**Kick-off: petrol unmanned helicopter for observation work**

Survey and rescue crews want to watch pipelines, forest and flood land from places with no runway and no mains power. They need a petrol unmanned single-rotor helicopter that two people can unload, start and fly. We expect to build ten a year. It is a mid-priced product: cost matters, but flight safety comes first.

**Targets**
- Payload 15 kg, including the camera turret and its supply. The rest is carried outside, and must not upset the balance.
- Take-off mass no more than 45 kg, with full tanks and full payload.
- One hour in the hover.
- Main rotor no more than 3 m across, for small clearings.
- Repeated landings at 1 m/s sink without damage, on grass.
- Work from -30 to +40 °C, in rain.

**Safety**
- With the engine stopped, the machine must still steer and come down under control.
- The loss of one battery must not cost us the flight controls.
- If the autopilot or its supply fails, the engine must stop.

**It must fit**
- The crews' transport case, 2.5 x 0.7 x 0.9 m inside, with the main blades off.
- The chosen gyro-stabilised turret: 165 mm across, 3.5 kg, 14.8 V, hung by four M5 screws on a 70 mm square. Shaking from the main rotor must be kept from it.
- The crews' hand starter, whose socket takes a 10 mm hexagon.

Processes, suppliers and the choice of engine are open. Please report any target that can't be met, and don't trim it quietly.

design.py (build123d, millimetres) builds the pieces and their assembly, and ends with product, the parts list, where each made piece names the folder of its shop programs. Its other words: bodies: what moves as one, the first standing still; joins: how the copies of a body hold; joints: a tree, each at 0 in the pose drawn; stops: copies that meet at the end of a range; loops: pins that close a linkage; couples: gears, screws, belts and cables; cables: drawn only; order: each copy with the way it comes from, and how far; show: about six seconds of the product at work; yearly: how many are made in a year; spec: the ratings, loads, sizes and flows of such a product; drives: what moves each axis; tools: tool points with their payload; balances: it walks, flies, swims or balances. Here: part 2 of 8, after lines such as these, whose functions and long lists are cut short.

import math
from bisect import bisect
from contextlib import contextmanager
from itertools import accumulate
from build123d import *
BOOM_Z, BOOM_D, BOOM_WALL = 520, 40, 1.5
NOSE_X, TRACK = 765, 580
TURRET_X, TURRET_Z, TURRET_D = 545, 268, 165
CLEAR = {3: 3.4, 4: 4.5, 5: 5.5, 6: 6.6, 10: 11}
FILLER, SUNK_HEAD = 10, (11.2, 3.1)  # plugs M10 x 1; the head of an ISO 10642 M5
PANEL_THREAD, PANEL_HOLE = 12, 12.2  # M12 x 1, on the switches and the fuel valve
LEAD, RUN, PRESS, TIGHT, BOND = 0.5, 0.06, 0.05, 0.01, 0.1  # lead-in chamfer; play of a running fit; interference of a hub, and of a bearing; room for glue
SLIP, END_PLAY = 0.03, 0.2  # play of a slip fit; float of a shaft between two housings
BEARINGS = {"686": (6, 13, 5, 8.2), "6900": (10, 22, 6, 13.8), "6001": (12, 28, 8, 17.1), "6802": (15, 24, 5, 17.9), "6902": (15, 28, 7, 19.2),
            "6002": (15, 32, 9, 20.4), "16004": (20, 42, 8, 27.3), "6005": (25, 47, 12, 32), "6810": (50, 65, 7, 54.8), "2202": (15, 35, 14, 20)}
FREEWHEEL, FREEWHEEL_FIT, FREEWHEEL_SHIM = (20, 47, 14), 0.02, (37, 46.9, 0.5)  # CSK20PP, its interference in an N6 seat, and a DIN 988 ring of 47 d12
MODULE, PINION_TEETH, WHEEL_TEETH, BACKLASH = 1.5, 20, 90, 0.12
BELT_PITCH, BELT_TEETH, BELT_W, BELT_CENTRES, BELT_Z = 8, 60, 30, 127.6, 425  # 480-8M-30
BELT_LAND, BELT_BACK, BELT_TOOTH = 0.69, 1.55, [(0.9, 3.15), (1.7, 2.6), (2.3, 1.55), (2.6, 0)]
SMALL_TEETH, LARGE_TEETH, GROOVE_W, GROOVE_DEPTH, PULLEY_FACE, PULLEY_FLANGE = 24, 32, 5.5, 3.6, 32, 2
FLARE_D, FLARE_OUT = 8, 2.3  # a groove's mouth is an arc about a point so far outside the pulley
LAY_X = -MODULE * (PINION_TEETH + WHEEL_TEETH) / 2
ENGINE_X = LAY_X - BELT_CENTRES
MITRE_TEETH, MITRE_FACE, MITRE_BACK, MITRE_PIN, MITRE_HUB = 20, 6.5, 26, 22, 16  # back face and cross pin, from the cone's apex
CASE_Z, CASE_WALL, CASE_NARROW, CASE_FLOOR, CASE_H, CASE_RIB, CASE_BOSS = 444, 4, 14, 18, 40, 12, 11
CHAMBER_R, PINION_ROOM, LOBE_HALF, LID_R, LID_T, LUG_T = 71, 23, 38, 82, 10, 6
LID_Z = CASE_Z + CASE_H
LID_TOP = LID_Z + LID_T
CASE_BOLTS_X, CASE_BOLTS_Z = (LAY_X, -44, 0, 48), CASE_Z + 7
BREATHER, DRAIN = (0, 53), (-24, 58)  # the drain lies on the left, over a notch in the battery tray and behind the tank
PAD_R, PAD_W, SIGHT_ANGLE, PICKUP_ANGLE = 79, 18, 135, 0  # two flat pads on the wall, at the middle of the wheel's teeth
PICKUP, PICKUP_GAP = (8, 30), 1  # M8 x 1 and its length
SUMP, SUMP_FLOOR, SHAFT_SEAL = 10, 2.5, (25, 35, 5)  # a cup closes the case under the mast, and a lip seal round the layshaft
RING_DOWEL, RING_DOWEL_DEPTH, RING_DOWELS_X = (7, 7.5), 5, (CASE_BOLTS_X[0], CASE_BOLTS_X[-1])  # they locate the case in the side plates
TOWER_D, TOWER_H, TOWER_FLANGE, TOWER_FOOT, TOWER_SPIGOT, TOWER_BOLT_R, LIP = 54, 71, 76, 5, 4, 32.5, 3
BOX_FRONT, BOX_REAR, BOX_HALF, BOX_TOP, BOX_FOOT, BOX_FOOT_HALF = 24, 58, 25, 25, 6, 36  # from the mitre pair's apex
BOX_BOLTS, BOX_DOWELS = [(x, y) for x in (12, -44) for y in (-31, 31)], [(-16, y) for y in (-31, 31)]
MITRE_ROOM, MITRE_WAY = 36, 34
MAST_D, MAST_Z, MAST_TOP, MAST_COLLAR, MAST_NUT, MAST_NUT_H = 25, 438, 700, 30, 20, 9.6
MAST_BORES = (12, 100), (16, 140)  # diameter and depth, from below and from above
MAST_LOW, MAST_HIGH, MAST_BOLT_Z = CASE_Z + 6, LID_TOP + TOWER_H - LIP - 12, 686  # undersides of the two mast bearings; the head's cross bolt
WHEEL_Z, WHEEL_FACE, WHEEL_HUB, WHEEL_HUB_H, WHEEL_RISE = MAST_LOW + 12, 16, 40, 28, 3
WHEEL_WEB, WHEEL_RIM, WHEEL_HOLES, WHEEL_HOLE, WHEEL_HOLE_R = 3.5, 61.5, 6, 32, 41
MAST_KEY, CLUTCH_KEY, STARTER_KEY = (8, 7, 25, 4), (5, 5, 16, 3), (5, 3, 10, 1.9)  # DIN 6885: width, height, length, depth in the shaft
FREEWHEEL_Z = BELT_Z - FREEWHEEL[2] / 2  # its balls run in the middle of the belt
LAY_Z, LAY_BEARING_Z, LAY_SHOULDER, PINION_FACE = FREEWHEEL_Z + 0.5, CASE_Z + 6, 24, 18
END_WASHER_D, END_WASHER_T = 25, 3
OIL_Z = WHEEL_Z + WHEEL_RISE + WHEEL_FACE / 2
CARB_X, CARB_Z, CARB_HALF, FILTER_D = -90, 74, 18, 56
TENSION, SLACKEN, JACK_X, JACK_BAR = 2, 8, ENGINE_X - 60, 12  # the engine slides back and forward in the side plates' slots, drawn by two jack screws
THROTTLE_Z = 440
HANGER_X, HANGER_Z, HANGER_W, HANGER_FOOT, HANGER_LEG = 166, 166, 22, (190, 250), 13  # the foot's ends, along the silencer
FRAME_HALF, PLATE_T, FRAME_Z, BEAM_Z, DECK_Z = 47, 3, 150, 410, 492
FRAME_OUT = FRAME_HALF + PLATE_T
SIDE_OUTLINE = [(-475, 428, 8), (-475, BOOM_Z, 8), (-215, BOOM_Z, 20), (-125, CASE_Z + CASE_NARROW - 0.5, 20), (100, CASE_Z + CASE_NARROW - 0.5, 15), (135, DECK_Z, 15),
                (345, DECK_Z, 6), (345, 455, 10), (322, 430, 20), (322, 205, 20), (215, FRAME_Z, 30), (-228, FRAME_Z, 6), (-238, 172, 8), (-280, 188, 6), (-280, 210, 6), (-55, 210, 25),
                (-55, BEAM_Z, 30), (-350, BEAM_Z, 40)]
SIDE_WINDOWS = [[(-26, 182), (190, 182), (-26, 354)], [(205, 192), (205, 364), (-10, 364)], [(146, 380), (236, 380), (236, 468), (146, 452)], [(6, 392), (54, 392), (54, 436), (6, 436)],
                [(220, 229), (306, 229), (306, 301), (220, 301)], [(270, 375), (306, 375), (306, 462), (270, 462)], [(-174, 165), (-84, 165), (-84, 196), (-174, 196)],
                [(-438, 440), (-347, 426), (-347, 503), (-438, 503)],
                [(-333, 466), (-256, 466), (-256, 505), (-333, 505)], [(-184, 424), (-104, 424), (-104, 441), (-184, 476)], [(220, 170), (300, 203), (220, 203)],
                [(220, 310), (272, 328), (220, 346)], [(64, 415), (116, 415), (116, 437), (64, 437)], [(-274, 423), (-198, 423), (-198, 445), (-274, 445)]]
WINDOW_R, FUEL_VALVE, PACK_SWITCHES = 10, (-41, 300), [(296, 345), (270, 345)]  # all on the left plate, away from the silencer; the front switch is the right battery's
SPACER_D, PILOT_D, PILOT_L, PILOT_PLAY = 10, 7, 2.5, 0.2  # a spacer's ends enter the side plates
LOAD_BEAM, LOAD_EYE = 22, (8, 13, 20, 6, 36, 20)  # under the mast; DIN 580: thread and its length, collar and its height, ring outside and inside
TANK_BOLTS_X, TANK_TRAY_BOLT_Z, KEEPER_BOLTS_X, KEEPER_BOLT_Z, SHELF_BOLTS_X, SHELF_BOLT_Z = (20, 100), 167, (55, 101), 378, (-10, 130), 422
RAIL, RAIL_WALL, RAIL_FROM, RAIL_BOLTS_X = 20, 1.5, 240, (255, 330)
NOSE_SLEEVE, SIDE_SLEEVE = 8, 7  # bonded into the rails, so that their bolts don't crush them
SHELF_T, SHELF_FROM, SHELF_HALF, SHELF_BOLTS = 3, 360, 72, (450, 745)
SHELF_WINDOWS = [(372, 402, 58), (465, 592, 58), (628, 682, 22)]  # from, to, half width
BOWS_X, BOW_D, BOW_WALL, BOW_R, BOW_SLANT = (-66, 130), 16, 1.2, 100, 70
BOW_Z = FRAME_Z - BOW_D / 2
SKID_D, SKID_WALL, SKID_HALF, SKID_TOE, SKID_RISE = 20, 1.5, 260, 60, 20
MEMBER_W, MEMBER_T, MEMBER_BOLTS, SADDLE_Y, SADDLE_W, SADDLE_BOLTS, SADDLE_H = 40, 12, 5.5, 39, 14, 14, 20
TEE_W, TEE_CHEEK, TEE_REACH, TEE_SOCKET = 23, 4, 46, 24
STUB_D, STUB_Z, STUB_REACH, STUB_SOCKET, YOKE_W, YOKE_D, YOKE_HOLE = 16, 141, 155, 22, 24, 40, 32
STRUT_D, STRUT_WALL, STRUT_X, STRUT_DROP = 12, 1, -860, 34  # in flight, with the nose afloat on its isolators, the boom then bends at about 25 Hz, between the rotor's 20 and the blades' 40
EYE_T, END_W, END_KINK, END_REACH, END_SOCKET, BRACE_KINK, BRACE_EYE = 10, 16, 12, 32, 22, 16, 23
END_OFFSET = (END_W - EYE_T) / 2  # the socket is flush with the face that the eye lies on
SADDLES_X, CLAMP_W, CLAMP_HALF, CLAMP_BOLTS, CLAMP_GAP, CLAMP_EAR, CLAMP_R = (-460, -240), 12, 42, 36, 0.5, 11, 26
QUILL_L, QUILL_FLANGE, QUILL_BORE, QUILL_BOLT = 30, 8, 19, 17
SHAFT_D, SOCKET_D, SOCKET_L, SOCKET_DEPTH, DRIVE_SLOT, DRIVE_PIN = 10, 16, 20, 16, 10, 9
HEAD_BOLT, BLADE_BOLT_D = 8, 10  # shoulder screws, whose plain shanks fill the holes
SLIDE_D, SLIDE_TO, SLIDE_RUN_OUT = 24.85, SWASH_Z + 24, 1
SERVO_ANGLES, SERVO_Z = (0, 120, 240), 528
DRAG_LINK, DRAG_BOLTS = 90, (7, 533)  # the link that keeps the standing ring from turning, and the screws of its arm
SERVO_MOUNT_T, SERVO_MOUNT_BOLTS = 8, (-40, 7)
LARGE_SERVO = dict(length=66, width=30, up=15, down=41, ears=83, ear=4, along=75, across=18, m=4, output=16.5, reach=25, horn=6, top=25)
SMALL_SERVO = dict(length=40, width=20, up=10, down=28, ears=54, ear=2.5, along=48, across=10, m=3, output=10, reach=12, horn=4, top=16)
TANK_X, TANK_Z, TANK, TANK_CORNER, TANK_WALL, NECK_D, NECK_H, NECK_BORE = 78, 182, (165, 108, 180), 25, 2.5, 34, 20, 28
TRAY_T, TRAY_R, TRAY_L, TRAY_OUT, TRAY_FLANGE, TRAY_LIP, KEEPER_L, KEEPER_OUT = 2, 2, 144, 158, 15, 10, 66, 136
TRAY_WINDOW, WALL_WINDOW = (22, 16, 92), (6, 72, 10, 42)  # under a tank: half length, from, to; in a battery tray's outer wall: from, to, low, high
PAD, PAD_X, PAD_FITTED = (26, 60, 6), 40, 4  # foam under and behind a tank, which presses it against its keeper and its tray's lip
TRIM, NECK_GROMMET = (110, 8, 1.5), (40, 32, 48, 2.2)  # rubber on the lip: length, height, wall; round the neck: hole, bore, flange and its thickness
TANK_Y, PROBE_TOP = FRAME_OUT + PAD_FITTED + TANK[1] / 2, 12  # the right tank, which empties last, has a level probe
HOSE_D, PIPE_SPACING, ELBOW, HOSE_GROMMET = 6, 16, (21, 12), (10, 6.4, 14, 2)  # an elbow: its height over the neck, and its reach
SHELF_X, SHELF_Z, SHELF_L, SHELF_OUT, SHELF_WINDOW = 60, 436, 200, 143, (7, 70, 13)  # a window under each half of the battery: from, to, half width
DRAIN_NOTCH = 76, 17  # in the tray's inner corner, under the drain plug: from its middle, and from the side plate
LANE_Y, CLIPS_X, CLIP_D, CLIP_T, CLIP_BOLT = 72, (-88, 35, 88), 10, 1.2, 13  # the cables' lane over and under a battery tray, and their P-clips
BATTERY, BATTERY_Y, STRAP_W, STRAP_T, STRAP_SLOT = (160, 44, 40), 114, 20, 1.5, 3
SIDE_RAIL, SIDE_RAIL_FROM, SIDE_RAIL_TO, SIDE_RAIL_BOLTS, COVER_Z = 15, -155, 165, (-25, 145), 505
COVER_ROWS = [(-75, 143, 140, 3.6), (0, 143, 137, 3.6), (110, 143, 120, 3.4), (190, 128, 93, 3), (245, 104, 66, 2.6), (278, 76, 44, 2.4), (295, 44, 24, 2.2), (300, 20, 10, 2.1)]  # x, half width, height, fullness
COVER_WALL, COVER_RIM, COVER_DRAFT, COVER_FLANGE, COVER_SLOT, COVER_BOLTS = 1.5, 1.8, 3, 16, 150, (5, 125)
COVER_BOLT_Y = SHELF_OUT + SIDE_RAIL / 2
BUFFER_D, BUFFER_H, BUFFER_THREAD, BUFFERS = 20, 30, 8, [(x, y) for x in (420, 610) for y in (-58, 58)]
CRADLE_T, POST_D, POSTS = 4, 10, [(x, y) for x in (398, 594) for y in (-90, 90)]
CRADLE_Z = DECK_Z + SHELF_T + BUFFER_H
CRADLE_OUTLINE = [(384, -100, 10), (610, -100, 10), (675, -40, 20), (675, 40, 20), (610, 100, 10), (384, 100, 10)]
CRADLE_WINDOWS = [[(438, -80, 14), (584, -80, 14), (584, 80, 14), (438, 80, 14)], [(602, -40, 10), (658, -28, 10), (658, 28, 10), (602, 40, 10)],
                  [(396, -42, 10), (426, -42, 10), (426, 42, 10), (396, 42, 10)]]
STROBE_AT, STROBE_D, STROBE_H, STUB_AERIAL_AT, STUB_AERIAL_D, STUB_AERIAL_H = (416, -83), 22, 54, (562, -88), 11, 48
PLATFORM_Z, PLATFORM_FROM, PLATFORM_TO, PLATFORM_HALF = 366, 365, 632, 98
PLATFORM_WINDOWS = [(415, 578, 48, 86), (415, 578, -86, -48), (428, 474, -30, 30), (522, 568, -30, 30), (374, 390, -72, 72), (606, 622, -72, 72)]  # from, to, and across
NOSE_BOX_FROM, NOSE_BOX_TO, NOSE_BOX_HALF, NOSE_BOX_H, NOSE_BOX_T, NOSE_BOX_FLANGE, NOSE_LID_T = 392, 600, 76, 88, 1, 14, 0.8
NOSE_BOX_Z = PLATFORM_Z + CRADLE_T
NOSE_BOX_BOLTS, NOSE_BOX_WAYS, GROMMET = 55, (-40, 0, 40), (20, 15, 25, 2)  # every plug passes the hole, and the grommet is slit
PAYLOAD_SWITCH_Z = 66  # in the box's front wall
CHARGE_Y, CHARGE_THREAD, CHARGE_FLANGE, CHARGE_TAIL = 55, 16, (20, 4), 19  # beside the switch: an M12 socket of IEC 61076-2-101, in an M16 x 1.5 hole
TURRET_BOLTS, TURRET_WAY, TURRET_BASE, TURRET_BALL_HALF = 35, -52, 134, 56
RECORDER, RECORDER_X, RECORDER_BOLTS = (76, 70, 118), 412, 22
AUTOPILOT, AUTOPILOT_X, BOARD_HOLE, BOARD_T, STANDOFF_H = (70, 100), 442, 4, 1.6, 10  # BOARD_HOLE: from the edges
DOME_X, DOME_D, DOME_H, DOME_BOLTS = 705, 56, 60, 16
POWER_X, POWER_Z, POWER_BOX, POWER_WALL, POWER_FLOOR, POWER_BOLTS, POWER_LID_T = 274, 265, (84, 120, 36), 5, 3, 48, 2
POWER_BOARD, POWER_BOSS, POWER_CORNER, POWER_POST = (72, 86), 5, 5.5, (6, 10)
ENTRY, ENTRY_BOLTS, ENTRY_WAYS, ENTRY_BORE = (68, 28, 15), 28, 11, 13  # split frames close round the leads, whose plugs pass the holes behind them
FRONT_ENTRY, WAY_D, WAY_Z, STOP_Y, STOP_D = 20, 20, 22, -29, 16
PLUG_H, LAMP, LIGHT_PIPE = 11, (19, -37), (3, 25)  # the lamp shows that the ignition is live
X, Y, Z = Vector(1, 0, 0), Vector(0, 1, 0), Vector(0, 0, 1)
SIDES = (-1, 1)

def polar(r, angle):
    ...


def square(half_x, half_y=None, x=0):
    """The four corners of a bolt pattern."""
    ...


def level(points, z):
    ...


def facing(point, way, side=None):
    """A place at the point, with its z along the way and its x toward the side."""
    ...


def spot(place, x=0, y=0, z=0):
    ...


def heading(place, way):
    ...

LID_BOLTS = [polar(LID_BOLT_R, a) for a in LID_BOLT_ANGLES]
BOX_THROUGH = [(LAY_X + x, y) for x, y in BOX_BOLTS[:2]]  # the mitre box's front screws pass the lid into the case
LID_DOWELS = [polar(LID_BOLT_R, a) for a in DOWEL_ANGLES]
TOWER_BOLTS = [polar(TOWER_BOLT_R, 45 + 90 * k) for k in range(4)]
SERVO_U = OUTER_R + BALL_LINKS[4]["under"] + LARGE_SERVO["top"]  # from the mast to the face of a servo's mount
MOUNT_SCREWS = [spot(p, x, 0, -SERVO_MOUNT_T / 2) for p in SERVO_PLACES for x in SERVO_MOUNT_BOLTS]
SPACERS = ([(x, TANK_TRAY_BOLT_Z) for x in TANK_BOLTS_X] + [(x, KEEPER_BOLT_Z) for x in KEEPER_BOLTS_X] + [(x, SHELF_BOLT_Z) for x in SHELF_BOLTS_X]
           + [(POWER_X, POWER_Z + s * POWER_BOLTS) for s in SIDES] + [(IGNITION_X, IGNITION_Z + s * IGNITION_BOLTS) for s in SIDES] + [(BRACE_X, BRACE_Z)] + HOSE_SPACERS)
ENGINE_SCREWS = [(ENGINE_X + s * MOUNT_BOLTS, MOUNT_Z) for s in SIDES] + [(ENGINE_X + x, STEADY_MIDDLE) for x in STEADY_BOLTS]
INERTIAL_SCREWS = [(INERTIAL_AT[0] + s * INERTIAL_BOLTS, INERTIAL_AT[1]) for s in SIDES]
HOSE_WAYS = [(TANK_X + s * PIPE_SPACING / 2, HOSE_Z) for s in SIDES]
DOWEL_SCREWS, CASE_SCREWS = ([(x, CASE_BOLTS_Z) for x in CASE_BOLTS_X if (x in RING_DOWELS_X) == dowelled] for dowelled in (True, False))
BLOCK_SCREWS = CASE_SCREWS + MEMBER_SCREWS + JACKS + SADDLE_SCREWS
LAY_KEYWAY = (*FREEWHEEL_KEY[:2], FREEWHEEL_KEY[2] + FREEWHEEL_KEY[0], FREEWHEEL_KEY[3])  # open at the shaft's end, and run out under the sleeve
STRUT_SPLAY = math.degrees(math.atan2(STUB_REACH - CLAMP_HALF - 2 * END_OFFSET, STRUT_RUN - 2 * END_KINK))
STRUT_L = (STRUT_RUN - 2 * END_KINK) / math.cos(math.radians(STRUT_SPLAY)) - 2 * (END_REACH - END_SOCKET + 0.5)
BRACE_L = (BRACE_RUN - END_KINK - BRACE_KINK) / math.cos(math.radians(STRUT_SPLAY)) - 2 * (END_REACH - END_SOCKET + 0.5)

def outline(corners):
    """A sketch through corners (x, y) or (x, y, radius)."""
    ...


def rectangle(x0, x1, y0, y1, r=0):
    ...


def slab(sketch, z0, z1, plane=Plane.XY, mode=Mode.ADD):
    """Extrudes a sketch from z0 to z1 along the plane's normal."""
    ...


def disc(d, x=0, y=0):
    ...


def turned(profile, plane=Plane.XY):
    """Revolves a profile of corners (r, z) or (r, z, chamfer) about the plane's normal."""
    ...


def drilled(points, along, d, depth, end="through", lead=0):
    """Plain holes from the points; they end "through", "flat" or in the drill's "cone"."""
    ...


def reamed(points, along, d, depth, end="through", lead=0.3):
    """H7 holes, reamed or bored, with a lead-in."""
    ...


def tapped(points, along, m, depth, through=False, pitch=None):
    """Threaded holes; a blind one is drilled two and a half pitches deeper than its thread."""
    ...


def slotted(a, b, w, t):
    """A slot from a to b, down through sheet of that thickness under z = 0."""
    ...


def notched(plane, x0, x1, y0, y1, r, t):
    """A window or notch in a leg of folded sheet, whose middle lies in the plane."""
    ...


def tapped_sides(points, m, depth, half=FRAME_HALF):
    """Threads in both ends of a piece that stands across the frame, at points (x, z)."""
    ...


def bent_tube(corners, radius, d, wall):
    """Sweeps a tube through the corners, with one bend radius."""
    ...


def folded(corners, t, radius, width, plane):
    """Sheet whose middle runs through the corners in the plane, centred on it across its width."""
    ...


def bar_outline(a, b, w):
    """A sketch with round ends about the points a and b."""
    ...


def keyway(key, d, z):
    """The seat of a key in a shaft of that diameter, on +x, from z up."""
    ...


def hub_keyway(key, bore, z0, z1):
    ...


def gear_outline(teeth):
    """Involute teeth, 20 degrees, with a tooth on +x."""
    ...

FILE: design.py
# ---- The cover's loft
def hood_section(x, half, high, fullness, floor):
    """An arch across x, on a floor. Fullness 2 is an ellipse and 6 nearly square; its sides lean in by the draft."""
    lean, turns = math.tan(math.radians(COVER_DRAFT)) * high, [k * math.pi / 400 for k in range(401)]
    rise = [abs(math.sin(t)) ** (2 / fullness) if 0 < k < 400 else 0 for k, t in enumerate(turns)]
    fine = [Vector(x, (half - lean * r) * math.copysign(abs(math.cos(t)) ** (2 / fullness), math.cos(t)), floor + (high - floor) * r) for t, r in zip(turns, rise)]
    run = [0, *accumulate((b - a).length for a, b in zip(fine, fine[1:]))]
    spots = [(bisect(run, s := run[-1] * k / 8) - 1, s) for k in range(1, 8)]
    points = [fine[0], *(fine[i] + (fine[i + 1] - fine[i]) * ((s - run[i]) / (run[i + 1] - run[i])) for i, s in spots), fine[-1]]
    ways = [Vector(0, -lean, way * high).normalized() * (run[-1] / 8) for way in (1, -1)]
    return Wire([Edge.make_spline(points, ways, parameters=list(range(9)), scale=False), Edge.make_line(fine[-1], fine[0])])


def even(rows, count=16):
    """Rows at even steps, on curves that pass through the given ones and never overshoot them."""
    steps = [math.dist(a[:3], b[:3]) for a, b in zip(rows, rows[1:])]
    rates = [[(v - u) / h for u, v in zip(a, b)] for a, b, h in zip(rows, rows[1:], steps)]
    slopes = [rates[0], *([2 * p * q / (p + q) if p * q > 0 else 0 for p, q in zip(a, b)] for a, b in zip(rates, rates[1:])), rates[-1]]
    out = []
    for i in range(count):
        s, k = i * sum(steps) / (count - 1), 0
        while k < len(steps) - 1 and s > steps[k]:
            s, k = s - steps[k], k + 1
        t, h = s / steps[k], steps[k]
        out.append([(1 + 2 * t) * (1 - t) ** 2 * a + t * (1 - t) ** 2 * h * p + t * t * (3 - 2 * t) * b + t * t * (t - 1) * h * q for a, b, p, q in zip(rows[k], rows[k + 1], slopes[k], slopes[k + 1])])
    return out


def cover_skin(wall=0):
    """The hood, or the room that lies a wall inside it, which is open behind and below."""
    rows, sections = even(COVER_ROWS), []
    for k, (x, half, high, fullness) in enumerate(rows):
        a, b = rows[max(k - 1, 0)], rows[min(k + 1, len(rows) - 1)]
        leans = [math.atan2(a[i] - b[i], b[0] - a[0]) for i in (1, 2)]
        back = wall * math.sin(sum(leans) / 2) if k else wall
        inset = [(wall - back * math.sin(lean)) / math.cos(lean) for lean in leans]
        sections.append(hood_section(x - back, half - inset[0], high - inset[1], fullness, COVER_WALL / 2 - wall))
    return Solid.make_loft(sections)


# ---- Frame
CUT = Mode.SUBTRACT
SIDEWAYS = Plane.YZ  # a sketch's x runs along y, its y along z


def servo_holes(servo):
    middle = servo["output"] - servo["length"] / 2
    return square(servo["along"] / 2, servo["across"] / 2, middle)


def servo_window(servo, r):
    return rectangle(servo["output"] - servo["length"] - r / 2, servo["output"] + r / 2, -servo["width"] / 2 - 0.3, servo["width"] / 2 + 0.3, r)


def make_side_plate():
    """Flat: its x is the frame's x, its y the height."""
    throttle = Pos(ENGINE_X + CARB_X, THROTTLE_Z)
    with BuildPart() as plate:
        slab(outline(SIDE_OUTLINE), 0, PLATE_T)
        for window in SIDE_WINDOWS:
            slab(outline([(x, z, WINDOW_R) for x, z in window]), 0, PLATE_T, mode=CUT)
        slab(throttle * servo_window(SMALL_SERVO, 1), 0, PLATE_T, mode=CUT)
        with BuildSketch():
            with Locations(*ENGINE_SCREWS):
                with Locations(((SLACKEN - TENSION) / 2, 0)):
                    SlotCenterToCenter(SLACKEN + TENSION, CLEAR[5])
        extrude(amount=PLATE_T, mode=CUT)
        reamed(level(DOWEL_SCREWS, PLATE_T), -Z, RING_DOWEL[0] + SLIP, PLATE_T, lead=0)
        drilled(level(SPACERS, PLATE_T), -Z, PILOT_D + PILOT_PLAY, PLATE_T)
        drilled(level(BLOCK_SCREWS + [(x, DECK_Z - RAIL / 2) for x in RAIL_BOLTS_X], PLATE_T), -Z, CLEAR[5], PLATE_T)
        drilled([(HANGER_X, HANGER_Z, PLATE_T)], -Z, CLEAR[6], PLATE_T)
        drilled(level([FUEL_VALVE, *PACK_SWITCHES], PLATE_T), -Z, PANEL_HOLE, PLATE_T)
        drilled(level(HOSE_WAYS, PLATE_T), -Z, HOSE_GROMMET[0], PLATE_T)
        drilled(level(INERTIAL_SCREWS, PLATE_T), -Z, CLEAR[4], PLATE_T)
        tapped([spot(throttle, x, y, PLATE_T) for x, y in servo_holes(SMALL_SERVO)], -Z, 3, PLATE_T, through=True)
    return plate.part


def make_spacer():
    """From one shoulder."""
    length, r, pilot = 2 * FRAME_HALF, SPACER_D / 2, PILOT_D / 2
    with BuildPart() as spacer:
        turned([(0, -PILOT_L), (pilot, -PILOT_L, 0.3), (pilot, 0), (r, 0, 0.3), (r, length, 0.3), (pilot, length), (pilot, length + PILOT_L, 0.3), (0, length + PILOT_L)])
        tapped([-PILOT_L * Z], Z, 5, 16)
        tapped([(length + PILOT_L) * Z], -Z, 5, 16)
    return spacer.part


def make_platform_post():
    length = CRADLE_Z - NOSE_BOX_Z
    with BuildPart() as post:
        turned([(0, 0), (POST_D / 2, 0, LEAD), (POST_D / 2, length, LEAD), (0, length)])
        tapped([(0, 0, 0)], Z, 5, 14)
        tapped([(0, 0, length)], -Z, 5, 14)
    return post.part


def make_load_beam():
    """Takes the eye on which the payload hangs under the mast."""
    with BuildPart() as beam:
        slab(rectangle(-LOAD_BEAM / 2, LOAD_BEAM / 2, -FRAME_HALF, FRAME_HALF, 1), 0, MEMBER_T)
        drilled([(0, s * FRAME_HALF / 2, MEMBER_T) for s in SIDES], -Z, LOAD_BEAM - 7, MEMBER_T)
        tapped([MEMBER_T * Z], -Z, LOAD_EYE[0], MEMBER_T, through=True)
        tapped_sides([(s * MEMBER_BOLTS, MEMBER_T / 2) for s in SIDES], 5, 10.5)
    return beam.part


def make_jack_bar():
    """Across the frame, behind the engine; the jack screw passes its middle."""
    half = JACK_BAR / 2
    with BuildPart() as bar:
        slab(rectangle(-half, half, -half, half), -FRAME_HALF, FRAME_HALF, Plane.XZ)
        drilled([-half * X], X, CLEAR[5], JACK_BAR)
        tapped_sides([(0, 0)], 5, 10.5)
    return bar.part


def make_cross_member():
    with BuildPart() as member:
        slab(rectangle(-MEMBER_W / 2, MEMBER_W / 2, -FRAME_HALF, FRAME_HALF, 2), 0, MEMBER_T)
        slab(rectangle(-MEMBER_W / 2 + 6, MEMBER_W / 2 - 6, -SADDLE_Y + 11, SADDLE_Y - 11, 7), 0, MEMBER_T, mode=CUT)
        tapped(level(square(SADDLE_BOLTS, SADDLE_Y), MEMBER_T), -Z, 5, MEMBER_T, through=True)
        tapped_sides([(s * MEMBER_BOLTS, MEMBER_T / 2) for s in SIDES], 5, 10.5)
    return member.part


def make_bow_saddle():
    """About the tube's axis, z. Its ears stop short of the cross member, so that the screws squeeze the tube."""
    r, top = BOW_D / 2, BOW_D / 2 - CLAMP_GAP
    half, low = MEMBER_W / 2, top - SADDLE_H
    with BuildPart() as saddle:
        slab(outline([(-half, top), (-half, low, 1), (half, low, 1), (half, top), (r, top), (r, -r, r), (-r, -r, r), (-r, top)]), -SADDLE_W / 2, SADDLE_W / 2)
        drilled([(s * SADDLE_BOLTS, low, 0) for s in SIDES], Y, CLEAR[5], SADDLE_H)
    return saddle.part


def make_landing_bow():
    """About the middle of its top."""
    drop, slant = BOW_Z - SKID_D / 2, math.radians(BOW_SLANT)
    knee, short = TRACK / 2 - drop / math.tan(slant), TEE_REACH - TEE_SOCKET + 0.5
    foot = (TRACK / 2 - short * math.cos(slant), short * math.sin(slant) - drop)
    with BuildPart() as bow:
        bent_tube([(0, -foot[0], foot[1]), (0, -knee, 0), (0, knee, 0), (0, *foot)], BOW_R, BOW_D, BOW_WALL)
    return bow.part


def make_skid():
    toe = polar(SKID_TOE, SKID_RISE)
    with BuildPart() as skid:
        bent_tube([(-SKID_HALF, 0, 0), (SKID_HALF, 0, 0), (SKID_HALF + toe[0], 0, toe[1])], BOW_R, SKID_D, SKID_WALL)
        drilled([(x, -SKID_D / 2, 0) for x in BOWS_X], Y, CLEAR[4], SKID_D)
    return skid.part


def make_skid_tee():
    """About the skid's axis, z; y is up, and the socket leans toward -x."""
    r, half, low = SKID_D / 2 + BOND, SKID_D / 2 + TEE_CHEEK, -7
    lean = Rot(0, 0, 90 - BOW_SLANT)
    stem = [tuple(spot(lean, x, y))[:2] for x, y in ((TEE_W / 2, TEE_REACH), (-TEE_W / 2, TEE_REACH), (-TEE_W / 2, TEE_REACH - TEE_SOCKET - 2))]
    with BuildPart() as tee:
        slab(outline([(half, low, 1), (half, r, 10), (*stem[0], 1), (*stem[1], 1), (*stem[2], 4), (-half, r - 3, 6.5),
                      (-half, low, 1), (-r, low), (-r, r, r), (r, r, r), (r, low)]), -TEE_W / 2, TEE_W / 2)
        reamed([spot(lean, 0, TEE_REACH)], heading(lean, -Y), BOW_D + BOND, TEE_SOCKET, "cone", LEAD)
        drilled([(half, 0, 0)], -X, CLEAR[4], 2 * half)
    return tee.part


def crossbar(width, boss):
    """The plan of a bar from one side plate to the other, with a round boss in its middle."""
    with BuildSketch() as plan:
        add(rectangle(-width / 2, width / 2, -FRAME_HALF, FRAME_HALF, 1))
        if boss:
            Circle(boss / 2)
            fillet(plan.vertices().filter_by(lambda v: abs(abs(v.X) - width / 2) < 0.01 and abs(v.Y) < boss / 2), 6.5)
    return plan.sketch


def make_strut_yoke():
    """Under the crankshaft, about the stubs' axis."""
    low, top = -YOKE_W / 2 + 1, FRAME_Z + MEMBER_T - STUB_Z
    with BuildPart() as yoke:
        slab(crossbar(YOKE_W, YOKE_D) - disc(YOKE_HOLE), low, top)
        for side in SIDES:
            reamed([side * FRAME_HALF * Y], -side * Y, STUB_D + BOND, STUB_SOCKET, "cone", LEAD)
        tapped_sides([(s * MEMBER_BOLTS, top - MEMBER_T / 2) for s in SIDES], 5, 10.5)
    return yoke.part


def make_strut_stub():
    """From the end that is bonded into the yoke."""
    length = STUB_REACH - FRAME_HALF + STUB_SOCKET
    with BuildPart() as stub:
        turned([(0, 0), (STUB_D / 2, 0, LEAD), (STUB_D / 2, length, LEAD), (0, length)])
        tapped([length * Z], -Z, 5, 14)
    return stub.part


def tube(d, wall, length):
    with BuildPart() as part:
        with BuildSketch():
            Circle(d / 2)
            Circle(d / 2 - wall, mode=CUT)
        extrude(amount=length)
    return part.part


def make_boom_strut():
    return tube(STRUT_D, STRUT_WALL, STRUT_L)


def make_frame_brace():
    return tube(STRUT_D, STRUT_WALL, BRACE_L)


def strut_fitting(kink, thick, bore):
    """An eye about y, and a socket for the tube that turns toward +y at the kink."""
    socket = Pos(kink, END_OFFSET) * Rot(0, 0, STRUT_SPLAY)
    at = lambda x, y: tuple(spot(socket, x, y))[:2]
    with BuildPart() as fitting:
        slab(outline([(-thick / 2, -EYE_T / 2, 1.5), (kink + 1, -EYE_T / 2, 20), (*at(END_REACH, -END_W / 2), 1), (*at(END_REACH, END_W / 2), 1),
                      (*at(7, END_W / 2), 6), (kink - 1, EYE_T / 2, 6.5), (-thick / 2, EYE_T / 2, 1.5)]), -thick / 2, thick / 2)
        drilled([spot(socket, END_REACH)], heading(socket, -X), STRUT_D + 2 * BOND, END_SOCKET, "flat", LEAD)
        (reamed if bore > 10 else drilled)([(0, EYE_T / 2, 0)], -Y, bore, EYE_T)
    return fitting.part


def make_strut_end():
    return strut_fitting(END_KINK, END_W, CLEAR[5])


def make_brace_eye():
    return strut_fitting(BRACE_KINK, BRACE_EYE, STUB_D + BOND)


def box_section(size, length):
    slab(rectangle(-size / 2, size / 2, -size / 2, size / 2) - rectangle(-size / 2 + RAIL_WALL, size / 2 - RAIL_WALL, -size / 2 + RAIL_WALL, size / 2 - RAIL_WALL), 0, length, SIDEWAYS)


def make_nose_rail():
    with BuildPart() as rail:
        box_section(RAIL, NOSE_X - 5 - RAIL_FROM)
        drilled([(x - RAIL_FROM, -RAIL / 2, 0) for x in RAIL_BOLTS_X], Y, NOSE_SLEEVE, RAIL)
        drilled([(x - RAIL_FROM, 0, RAIL / 2) for x in SHELF_BOLTS], -Z, NOSE_SLEEVE, RAIL)
    return rail.part


def drilled_sleeve(m, d, length):
    with BuildPart() as part:
        turned([(0, 0), (d / 2, 0, 0.3), (d / 2, length, 0.3), (0, length)])
        drilled([(0, 0, 0)], Z, CLEAR[m], length)
    return part.part


def make_nose_rail_sleeve():
    return drilled_sleeve(5, NOSE_SLEEVE - BOND, RAIL)


def make_side_rail_sleeve():
    return drilled_sleeve(4, SIDE_SLEEVE - BOND, SIDE_RAIL)


def make_side_rail():
    with BuildPart() as rail:
        box_section(SIDE_RAIL, SIDE_RAIL_TO - SIDE_RAIL_FROM)
        drilled([(x - SIDE_RAIL_FROM, -SIDE_RAIL / 2, 0) for x in SIDE_RAIL_BOLTS], Y, SIDE_SLEEVE, SIDE_RAIL)
        drilled([(x - SIDE_RAIL_FROM, 0, SIDE_RAIL / 2) for x in COVER_BOLTS], -Z, SIDE_SLEEVE, SIDE_RAIL)
    return rail.part


def make_nose_shelf():
    neck, tip = BUFFERS[-1][0] + 25, FRAME_HALF
    with BuildPart() as shelf:
        slab(outline([(SHELF_FROM, -SHELF_HALF, 8), (neck, -SHELF_HALF, 20), (NOSE_X, -tip, 8), (NOSE_X, tip, 8), (neck, SHELF_HALF, 20), (SHELF_FROM, SHELF_HALF, 8)]), 0, SHELF_T)
        for rear, front, half in SHELF_WINDOWS:
            slab(rectangle(rear, front, -half, half, 12), 0, SHELF_T, mode=CUT)
        drilled(level(BUFFERS, SHELF_T), -Z, CLEAR[6], SHELF_T)
        drilled([(x, s * (FRAME_HALF - RAIL / 2), SHELF_T) for x in SHELF_BOLTS for s in SIDES], -Z, CLEAR[5], SHELF_T)
        drilled([(DOME_X, s * DOME_BOLTS, SHELF_T) for s in SIDES], -Z, CLEAR[4], SHELF_T)
        drilled([(DOME_X, 0, SHELF_T)], -Z, GROMMET[1], SHELF_T)
    return shelf.part


def make_cradle():
    with BuildPart() as cradle:
        slab(outline(CRADLE_OUTLINE), 0, CRADLE_T)
        for window in CRADLE_WINDOWS:
            slab(outline(window), 0, CRADLE_T, mode=CUT)
        drilled(level([*BUFFERS, STROBE_AT, STUB_AERIAL_AT], CRADLE_T), -Z, CLEAR[6], CRADLE_T)
        drilled(level(POSTS, CRADLE_T), -Z, CLEAR[5], CRADLE_T)
    return cradle.part


def payload_holes(z, t):
    """The turret's and the recorder's screws, and the turret's lead, pass both the platform and the box's floor."""
    drilled(level(square(TURRET_BOLTS, x=TURRET_X) + [(RECORDER_X, s * RECORDER_BOLTS) for s in SIDES], z), -Z, CLEAR[5], t)
    drilled([(TURRET_X + TURRET_WAY, 0, z)], -Z, GROMMET[0], t)


def make_platform():
    with BuildPart() as platform:
        slab(rectangle(PLATFORM_FROM, PLATFORM_TO, -PLATFORM_HALF, PLATFORM_HALF, 12), 0, CRADLE_T)
        for window in PLATFORM_WINDOWS:
            slab(rectangle(*window, 7), 0, CRADLE_T, mode=CUT)
        drilled(level(POSTS, CRADLE_T), -Z, CLEAR[5], CRADLE_T)
        payload_holes(CRADLE_T, CRADLE_T)
    return platform.part


def nose_box_screws():
    return [(x, s * NOSE_BOX_BOLTS) for x in (NOSE_BOX_FROM - NOSE_BOX_FLANGE + 5, NOSE_BOX_TO + NOSE_BOX_FLANGE - 5) for s in SIDES]


def board_holes(size, x=0):
    return square(size[0] / 2 - BOARD_HOLE, size[1] / 2 - BOARD_HOLE, x)


def make_avionics_box():
    t = NOSE_BOX_T
    rear, front, top = NOSE_BOX_FROM + t / 2, NOSE_BOX_TO - t / 2, NOSE_BOX_H - t / 2
    with BuildPart() as box:
        folded([(NOSE_BOX_FROM - NOSE_BOX_FLANGE, top), (rear, top), (rear, t / 2), (front, t / 2), (front, top), (NOSE_BOX_TO + NOSE_BOX_FLANGE, top)], t, t, 2 * NOSE_BOX_HALF, Plane.XZ)
        payload_holes(t, t)
        drilled(level(board_holes(AUTOPILOT, AUTOPILOT_X), t), -Z, 4.2, t)  # clinch standoffs
        drilled(level(nose_box_screws(), NOSE_BOX_H), -Z, 4.2, t)  # clinch nuts
        drilled([(NOSE_BOX_FROM, y, NOSE_BOX_H / 2) for y in NOSE_BOX_WAYS], X, GROMMET[0], t)
        drilled([(NOSE_BOX_TO, 0, PAYLOAD_SWITCH_Z)], -X, PANEL_HOLE, t)
        drilled([(NOSE_BOX_TO, CHARGE_Y, PAYLOAD_SWITCH_Z)], -X, CHARGE_THREAD + 0.2, t)
    return box.part


def make_avionics_lid():
    t, middle = NOSE_LID_T, (NOSE_BOX_FROM + NOSE_BOX_TO) / 2
    side, top = NOSE_BOX_HALF + t + 0.3 + t / 2, NOSE_BOX_H + t / 2
    with BuildPart() as lid:
        folded([(-side, 1), (-side, top), (side, top), (side, 1)], t, t, NOSE_BOX_TO - NOSE_BOX_FROM + 2 * NOSE_BOX_FLANGE, SIDEWAYS.offset(middle))
        drilled(level(nose_box_screws(), NOSE_BOX_H + t), -Z, CLEAR[3], t)
    return lid.part


def make_tank_tray():
    """y outward from the side plate, z from its top face."""
    t, lip = TRAY_T, TRAY_OUT - FRAME_OUT - TRAY_T / 2
    with BuildPart() as tray:
        folded([(t / 2, -TRAY_FLANGE - t), (t / 2, -t / 2), (lip, -t / 2), (lip, TRAY_LIP)], t, TRAY_R, TRAY_L, SIDEWAYS)
        drilled([(s * (TANK_BOLTS_X[1] - TANK_BOLTS_X[0]) / 2, t, TANK_TRAY_BOLT_Z - TANK_Z + PAD_FITTED) for s in SIDES], -Y, CLEAR[5], t)
        half, near, far = TRAY_WINDOW
        notched(Plane.XY.offset(-t / 2), -half, half, near, far, 8, t)
    return tray.part


def make_tank_keeper():
    """y outward from the side plate, z from its underside; the tank's neck stands in its grommet."""
    t, bolt = TRAY_T, KEEPER_BOLT_Z - TANK_Z - TANK[2] - NECK_GROMMET[3]
    with BuildPart() as keeper:
        folded([(t / 2, bolt + 8), (t / 2, t / 2), (KEEPER_OUT - FRAME_OUT, t / 2)], t, TRAY_R, KEEPER_L, SIDEWAYS)
        drilled([(x - TANK_X, t, bolt) for x in KEEPER_BOLTS_X], -Y, CLEAR[5], t)
        drilled([(0, TANK_Y - FRAME_OUT, t)], -Z, NECK_GROMMET[0], t)
    return keeper.part


def make_battery_tray():
    """y outward from the side plate, z from the battery's bottom."""
    t, out = TRAY_T, SHELF_OUT - FRAME_OUT
    with BuildPart() as tray:
        folded([(t / 2, SHELF_BOLT_Z - SHELF_Z - 8), (t / 2, -t / 2), (out - t / 2, -t / 2), (out - t / 2, COVER_Z - SHELF_Z - 0.5)], t, TRAY_R, SHELF_L, SIDEWAYS)
        drilled([(x - SHELF_X, t, SHELF_BOLT_Z - SHELF_Z) for x in SHELF_BOLTS_X], -Y, CLEAR[5], t)
        drilled([(x - SHELF_X, out, COVER_Z - SIDE_RAIL / 2 - SHELF_Z) for x in SIDE_RAIL_BOLTS], -Y, CLEAR[4], t)
        drilled([(x, LANE_Y + CLIP_BOLT - FRAME_OUT, 0) for x in CLIPS_X], -Z, CLEAR[4], t)
        for side in SIDES:
            slotted(*((side * (BATTERY[0] + STRAP_T) / 2, BATTERY_Y - FRAME_OUT + s * (STRAP_W / 2 - 1)) for s in SIDES), STRAP_SLOT, t)
            near, far, half = SHELF_WINDOW
            notched(Plane((0, BATTERY_Y - FRAME_OUT, -t / 2)), side * near, side * far, -half, half, 6, t)
            notched(Plane.XZ.offset(t / 2 - out), side * WALL_WINDOW[0], side * WALL_WINDOW[1], *WALL_WINDOW[2:], 8, t)
        end, deep = DRAIN_NOTCH
        notched(Plane((0, 0, -t / 2)), -SHELF_L, -end, -8, deep, 3, t)
        notched(Plane.XZ.offset(-t / 2), -SHELF_L, -end, -32, 8, 3, 2 * t)
    return tray.part


def tank_skin(inset=0):
    """The tank's outside, or the room that lies so far inside it."""
    with BuildPart() as skin:
        with Locations((0, 0, TANK[2] / 2)):
            Box(*(size - 2 * inset for size in TANK))
        fillet(skin.edges(), TANK_CORNER - inset)
        slab(disc(NECK_BORE if inset else NECK_D), TANK[2] / 2, TANK[2] + NECK_H)
        if inset:
            fillet(skin.edges().filter_by(GeomType.CIRCLE).filter_by(lambda e: abs(e.radius - NECK_BORE / 2) < 0.01).sort_by(Axis.Z)[0], inset - 0.2)
    return skin.part


def make_fuel_tank():
    with BuildPart() as tank:
        add(tank_skin())
        add(tank_skin(TANK_WALL), mode=CUT)
    return tank.part


def cover_rim():
    """The edge of the cover's flange."""
    rear, half, nose = COVER_ROWS[0][0], COVER_ROWS[0][1] + COVER_FLANGE, COVER_ROWS[-1][0] + COVER_FLANGE
    side = [(rear, half), (165, half, 250), (nose, 82, 80)]
    return outline([(x, -y, *r) for x, y, *r in side] + side[::-1])


def make_cover():
    """A hood on a flat flange, open at the back, with a slot for the head's links."""
    with BuildPart() as cover:
        slab(cover_rim(), 0, COVER_RIM)
        add(cover_skin())
        fillet(cover.edges(Select.NEW).filter_by(lambda edge: edge.center().X > COVER_ROWS[0][0] + 1), 2)
        add(cover_skin(COVER_WALL), mode=CUT)
        slab(bar_outline((-COVER_SLOT, 0), (0, 0), COVER_SLOT), 60, 160, mode=CUT)
        drilled([(x, s * COVER_BOLT_Y, COVER_RIM) for x in COVER_BOLTS for s in SIDES], -Z, CLEAR[5], COVER_RIM)
    return cover.part


def power_box_screws():
    return square(POWER_BOX[0] / 2 - POWER_CORNER, POWER_BOX[1] / 2 - POWER_CORNER)

def make_power_box():
    """Lies on the right side plate: x ahead, y up, z outward."""
    (w, h, deep), t, floor = POWER_BOX, POWER_WALL, POWER_FLOOR
    with BuildPart() as box:
        slab(rectangle(-w / 2, w / 2, -h / 2, h / 2, POWER_CORNER), 0, deep)
        a, b, (across, along) = w / 2 - t, h / 2 - t, POWER_POST
        corner = [(a, b - along, 4.5), (a - across, b - along, 1), (a - across, b, 4.5)]
        quarters = [[(i * x, j * y, r) for x, y, r in corner][:: i * j] for i, j in ((1, 1), (-1, 1), (-1, -1), (1, -1))]
        slab(outline([c for quarter in quarters for c in quarter]), floor + POWER_BOSS, deep, mode=CUT)
        slab(rectangle(-a + 13, a - 13, -b, b, 4.5), floor, floor + POWER_BOSS, mode=CUT)
        slab(rectangle(-a, a, -POWER_BOARD[1] / 2 + 9, POWER_BOARD[1] / 2 - 9, 4.5), floor, floor + POWER_BOSS, mode=CUT)
        tapped(level(board_holes(POWER_BOARD), floor + POWER_BOSS), -Z, 3, floor + POWER_BOSS, through=True)
        tapped(level(power_box_screws(), deep), -Z, 3, 8)
        drilled([(0, s * POWER_BOLTS, floor) for s in SIDES], -Z, CLEAR[5], floor)
        drilled([(ENTRY_WAYS, h / 2, WAY_Z)], -Y, WAY_D, t)
        tapped([(s * ENTRY_BOLTS, h / 2, WAY_Z) for s in SIDES], -Y, 4, t + 2, through=True)
        drilled([(w / 2, FRONT_ENTRY + s * ENTRY_WAYS, WAY_Z) for s in SIDES], -X, WAY_D, t + 1)
        tapped([(w / 2, FRONT_ENTRY - ENTRY_BOLTS, WAY_Z)], -X, 4, t, through=True)
        tapped([(w / 2, FRONT_ENTRY + ENTRY_BOLTS, WAY_Z)], -X, 4, t + 2)
        tapped([(w / 2, STOP_Y, WAY_Z)], -X, STOP_D, t, through=True, pitch=1)
    return box.part


def make_power_box_lid():
    with BuildPart() as lid:
        slab(rectangle(-POWER_BOX[0] / 2, POWER_BOX[0] / 2, -POWER_BOX[1] / 2, POWER_BOX[1] / 2, POWER_CORNER), 0, POWER_LID_T)
        drilled(level(power_box_screws(), POWER_LID_T), -Z, CLEAR[3], POWER_LID_T)
        drilled([(*LAMP, POWER_LID_T)], -Z, LIGHT_PIPE[0] + BOND, POWER_LID_T)
    return lid.part


def circuit_board(size):
    with BuildPart() as board:
        slab(rectangle(-size[0] / 2, size[0] / 2, -size[1] / 2, size[1] / 2), 0, BOARD_T)
        drilled(level(board_holes(size), BOARD_T), -Z, 3.2, BOARD_T)
    return board.part


def make_power_board():
    return circuit_board(POWER_BOARD)


def make_autopilot_board():
    return circuit_board(AUTOPILOT)


# ---- Gearbox
def blended(sketches, r=6.5):
    """The sketches as one, with round inside corners."""
    with BuildSketch() as plan:
        for sketch in sketches:
            add(sketch)
        for amount in (r, -r):
            offset(amount=amount)
    return plan.sketch


def case_outline(*pads):
    """The wall round both gears, with a boss for each screw and dowel, and a flat pad at each of those angles."""
    bosses = [disc(CASE_BOSS, x, y) for x, y in LID_BOLTS + LID_DOWELS + BOX_THROUGH] + [Rot(0, 0, angle) * rectangle(0, PAD_R, -PAD_W / 2, PAD_W / 2, 2) for angle in pads]
    return blended([disc(2 * (CHAMBER_R + CASE_WALL)), disc(2 * (PINION_ROOM + CASE_WALL), LAY_X), *bosses])


def on_pad(angle, r=PAD_R):
    """A place on the gear case's wall, at the oil's level, with its z outward."""
    return facing((*polar(r, angle), OIL_Z), polar(1, angle), Z)


def lid_outline():
    """With a lug for each servo, and one for the mitre box."""
    middle = LARGE_SERVO["reach"] + sum(SERVO_MOUNT_BOLTS) / 2
    lug = rectangle(0, SERVO_U + SERVO_MOUNT_T + 2, middle - 32, middle + 32, 4)
    return blended([disc(2 * LID_R), rectangle(LAY_X - BOX_REAR + 6, 0, -LOBE_HALF, LOBE_HALF, 6), *(Rot(0, 0, angle) * lug for angle in SERVO_ANGLES)])


def make_gear_case():
    """About the mast, from the underside of the four ribs that stand between the side plates."""
    mast, lay = BEARINGS["6005"], BEARINGS["16004"]
    with BuildPart() as case:
        bosses = {0: mast[1] + 2 * CASE_WALL, LAY_X: lay[1] + 2 * CASE_WALL}
        for x in CASE_BOLTS_X:
            slab(Pos(x, 0) * crossbar(CASE_RIB, bosses.get(x)), 0, CASE_NARROW)
        slab(disc(mast[1]), -SUMP, 0)
        slab(case_outline(SIGHT_ANGLE, PICKUP_ANGLE), CASE_NARROW, CASE_H)
        slab(disc(2 * CHAMBER_R) + disc(2 * PINION_ROOM, LAY_X), CASE_FLOOR, CASE_H, mode=CUT)
        reamed([(0, 0, CASE_FLOOR)], -Z, mast[1], mast[2], "flat", LEAD)
        reamed([(LAY_X, 0, CASE_FLOOR)], -Z, lay[1], CASE_Z + CASE_FLOOR - LAY_BEARING_Z, "flat", LEAD)
        slab(disc(mast[1] - 2 * LIP), SUMP_FLOOR - SUMP, CASE_FLOOR, mode=CUT)
        reamed([(LAY_X, 0, 0)], Z, SHAFT_SEAL[1], SHAFT_SEAL[2], "flat", LEAD)
        slab(disc(SHAFT_SEAL[1] - 4, LAY_X), 0, CASE_FLOOR, mode=CUT)
        tapped(level(LID_BOLTS + BOX_THROUGH, CASE_H), -Z, 4, 12)
        reamed(level(LID_DOWELS, CASE_H), -Z, 3.98, 9, "cone")
        tapped([(*DRAIN, CASE_NARROW)], Z, FILLER, CASE_FLOOR - CASE_NARROW, through=True, pitch=1)
        for angle, m in ((SIGHT_ANGLE, FILLER), (PICKUP_ANGLE, PICKUP[0])):
            tapped([on_pad(angle).position - CASE_Z * Z], -heading(on_pad(angle), Z), m, PAD_R - CHAMBER_R + 0.5, through=True, pitch=1)
        tapped_sides([(x, z - CASE_Z) for x, z in CASE_SCREWS], 5, 10.5)
        tapped_sides([(x, z - CASE_Z) for x, z in DOWEL_SCREWS], 5, 17.5)
        for side in SIDES:
            reamed([(x, side * FRAME_HALF, z - CASE_Z) for x, z in DOWEL_SCREWS], -side * Y, RING_DOWEL[0] - SLIP, RING_DOWEL_DEPTH, "cone")
    return case.part


def make_case_lid():
    lay = BEARINGS["6001"]
    with BuildPart() as lid:
        slab(case_outline(), 0, LID_T - LUG_T)
        slab(lid_outline(), LID_T - LUG_T, LID_T)
        slab(disc(2 * (CHAMBER_R - 7)) - disc(TOWER_FLANGE + 2), 0, LID_T / 2, mode=CUT)
        reamed([(0, 0, 0)], Z, TOWER_D, LID_T, lead=LEAD)
        reamed([(LAY_X, 0, 0)], Z, lay[1], lay[2] + END_PLAY, "flat", LEAD)
        slab(disc(lay[1] - 4, LAY_X), 0, LID_T, mode=CUT)
        reamed(level(LID_DOWELS, 0), Z, 4.03, LID_T)
        reamed([(LAY_X + x, y, LID_T - LUG_T) for x, y in BOX_DOWELS], Z, 3.98, LUG_T)
        drilled(level(LID_BOLTS + BOX_THROUGH, 0), Z, CLEAR[4], LID_T)
        drilled([(p.X, p.Y, LID_T - LUG_T) for p in MOUNT_SCREWS], Z, CLEAR[4], LUG_T)
        tapped(level(TOWER_BOLTS, 0), Z, 4, LID_T, through=True)
        tapped([(LAY_X + x, y, LID_T - LUG_T) for x, y in BOX_BOLTS[2:]], Z, 4, LUG_T, through=True)
        tapped([(*BREATHER, LID_T / 2)], Z, FILLER, LID_T / 2, through=True, pitch=1)
    return lid.part


def make_mast_tower():
    """From the lid's top. The upper mast bearing lifts it by its lip."""
    _, seat, width, _ = BEARINGS["6005"]
    r, top, lip = TOWER_D / 2, TOWER_H, TOWER_H - LIP + END_PLAY
    with BuildPart() as tower:
        turned([(seat / 2 + 1, -TOWER_SPIGOT, LEAD), (r - RUN / 2, -TOWER_SPIGOT, LEAD), (r - RUN / 2, 0), (TOWER_FLANGE / 2, 0, 0.3), (TOWER_FLANGE / 2, TOWER_FOOT, LEAD), (r, TOWER_FOOT),
                (r, top, 1), (seat / 2 - LIP, top, LEAD), (seat / 2 - LIP, lip), (seat / 2, lip), (seat / 2, top - LIP - width), (seat / 2 + 1, top - LIP - width - 3)])
        drilled(level(TOWER_BOLTS, TOWER_FOOT), -Z, CLEAR[4], TOWER_FOOT)
    return tower.part


def boom_socket(mouth, way):
    """The bore for the boom and its quill, and the way in for the mitre gear, in a case round a mitre pair."""
    reamed([way * mouth], -way, BOOM_D, mouth - MITRE_BACK, "flat", LEAD)
    drilled([way * MITRE_BACK], -way, MITRE_WAY, MITRE_BACK - 6, "flat")


def make_mitre_box():
    """About the apex of the front mitre pair."""
    low = -MITRE_BACK
    with BuildPart() as box:
        slab(rectangle(-BOX_REAR, BOX_FRONT, -BOX_FOOT_HALF, BOX_FOOT_HALF, 4), low, low + BOX_FOOT)
        slab(rectangle(-BOX_REAR, BOX_FRONT, -BOX_HALF, BOX_HALF, 4), low + BOX_FOOT, BOX_TOP)
        drilled([(0, 0, low)], Z, MITRE_ROOM, MITRE_BACK + MITRE_ROOM / 2, "flat")
        boom_socket(BOX_REAR, -X)
        drilled(level(BOX_BOLTS, low), Z, CLEAR[4], BOX_FOOT)
        reamed(level(BOX_DOWELS, low), Z, 4.03, BOX_FOOT)
        tapped([BOX_TOP * Z], -Z, FILLER, BOX_TOP - MITRE_ROOM / 2, through=True, pitch=1)
        for side in SIDES:
            drilled([(-MITRE_BACK - QUILL_BOLT, side * BOX_HALF, 0)], -side * Y, CLEAR[4], BOX_HALF - BOOM_D / 2 + 1)
        tapped([(BOX_FRONT, s * DRAG_BOLTS[0], DRAG_BOLTS[1] - BOOM_Z) for s in SIDES], -X, 4, 9, through=True)
    return box.part


def make_mast():
    """From its lower end."""
    r, top, shoulder, collar = MAST_D / 2, MAST_TOP - MAST_Z, MAST_LOW + 1 - MAST_Z, MAST_HIGH + BEARINGS["6005"][2] - MAST_Z
    with BuildPart() as mast:
        turned([(0, 0), (MAST_NUT / 2, 0, 0.8), (MAST_NUT / 2, shoulder - 2), (MAST_NUT / 2 - 0.8, shoulder - 2), (MAST_NUT / 2 - 0.8, shoulder), (r, shoulder, LEAD), (r, collar),
                (MAST_COLLAR / 2, collar, 0.3), (MAST_COLLAR / 2, collar + LIP, LEAD), (SLIDE_D / 2, collar + LIP), (SLIDE_D / 2, SLIDE_TO - MAST_Z),
                (r - RUN / 3, SLIDE_TO + SLIDE_RUN_OUT - MAST_Z), (r - RUN / 3, top, 0.8), (0, top)])  # M20 x 1 for a GUK nut
        drilled([(0, 0, 0)], Z, *MAST_BORES[0], "cone", 1)
        drilled([(0, 0, top)], -Z, *MAST_BORES[1], "cone")
        keyway(MAST_KEY, MAST_D, WHEEL_Z + 1.5 - MAST_Z)
        reamed([(r, 0, MAST_BOLT_Z - MAST_Z)], -X, HEAD_BOLT + SLIP, MAST_D, lead=0)
    return mast.part


def sleeve(bore, d, length):
    with BuildPart() as part:
        turned([(bore / 2, 0, 0.3), (d / 2, 0, 0.3), (d / 2, length, 0.3), (bore / 2, length, 0.3)])
    return part.part


def make_mast_sleeve():
    return sleeve(MAST_D + 0.2, MAST_COLLAR + 1, MAST_HIGH - WHEEL_Z - WHEEL_HUB_H)


def make_main_gear():
    tip, low, high, bore = MODULE * (WHEEL_TEETH + 2) / 2, WHEEL_RISE, WHEEL_RISE + WHEEL_FACE, MAST_D / 2 + 0.01
    with BuildPart() as gear:
        turned([(bore, 0, LEAD), (MAST_COLLAR / 2 + 1, 0), (MAST_COLLAR / 2 + 1, low), (tip, low), (tip, high), (WHEEL_HUB / 2, high), (WHEEL_HUB / 2, WHEEL_HUB_H, LEAD), (bore, WHEEL_HUB_H, LEAD)])
        slab(disc(2 * tip + 2) - gear_outline(WHEEL_TEETH), low, high, mode=CUT)
        slab(disc(2 * WHEEL_RIM) - disc(WHEEL_HUB), low + WHEEL_WEB, high, mode=CUT)
        drilled(level([polar(WHEEL_HOLE_R, 30 + 360 * k / WHEEL_HOLES) for k in range(WHEEL_HOLES)], low + WHEEL_WEB), -Z, WHEEL_HOLE, WHEEL_WEB)
        hub_keyway(MAST_KEY, MAST_D, 0, WHEEL_HUB_H)
    return gear.part


def make_layshaft():
    """From its lower end; the pinion is cut on it."""
    tip, z = MODULE * (PINION_TEETH + 2) / 2, lambda height: height - LAY_Z
    low, high = z(WHEEL_Z + WHEEL_RISE - 1), z(WHEEL_Z + WHEEL_RISE - 1 + PINION_FACE)
    end, lower, upper = (FREEWHEEL[0] - TIGHT) / 2, (BEARINGS["16004"][0] + TIGHT) / 2, (BEARINGS["6001"][0] + TIGHT) / 2
    seat, shoulder, top = z(LAY_BEARING_Z), z(LAY_BEARING_Z) + BEARINGS["16004"][2], z(BOOM_Z - 11.5)
    with BuildPart() as shaft:
        turned([(0, 0), (end, 0, LEAD), (end, seat - 1), (lower, seat), (lower, shoulder), (LAY_SHOULDER / 2, shoulder), (LAY_SHOULDER / 2, low, 0.8), (tip, low), (tip, high),
                (8, high, 0.8), (8, z(LID_Z)), (upper, z(LID_Z)), (upper, z(LID_TOP), 0.3), (SHAFT_D / 2, z(LID_TOP)), (SHAFT_D / 2, top, LEAD), (0, top)])
        keyway(LAY_KEYWAY, FREEWHEEL[0], -LAY_KEYWAY[0] / 2)
        slab(disc(2 * tip + 2) - gear_outline(PINION_TEETH), low, high, mode=CUT)
        tapped([(0, 0, 0)], Z, 6, 14)
        pin = Vector(*polar(1, 180 / MITRE_TEETH))
        drilled([pin * SHAFT_D / 2 + z(BOOM_Z - MITRE_PIN) * Z], -pin, 3, SHAFT_D)
    return shaft.part


def make_layshaft_sleeve():
    """The oil seal runs on it."""
    return sleeve(FREEWHEEL[0] + 0.04, SHAFT_SEAL[0], LAY_BEARING_Z - FREEWHEEL_Z - FREEWHEEL[2])


def make_ring_dowel():
    return drilled_sleeve(5, *RING_DOWEL)


def make_end_washer():
    return sleeve(CLEAR[6], END_WASHER_D, END_WASHER_T)


def pulley_radius(teeth):
    return teeth * BELT_PITCH / 2 / math.pi - BELT_LAND


def pulley_grooves(teeth, z0, z1):
    r = pulley_radius(teeth)
    with BuildSketch(Plane.XY.offset(z0)) as grooves:
        with PolarLocations(r - GROOVE_DEPTH + GROOVE_W / 2, teeth):
            Circle(GROOVE_W / 2)
        with PolarLocations(r + FLARE_OUT, teeth):
            Circle(FLARE_D / 2)
    extrude(grooves.sketch, amount=z1 - z0, mode=CUT)
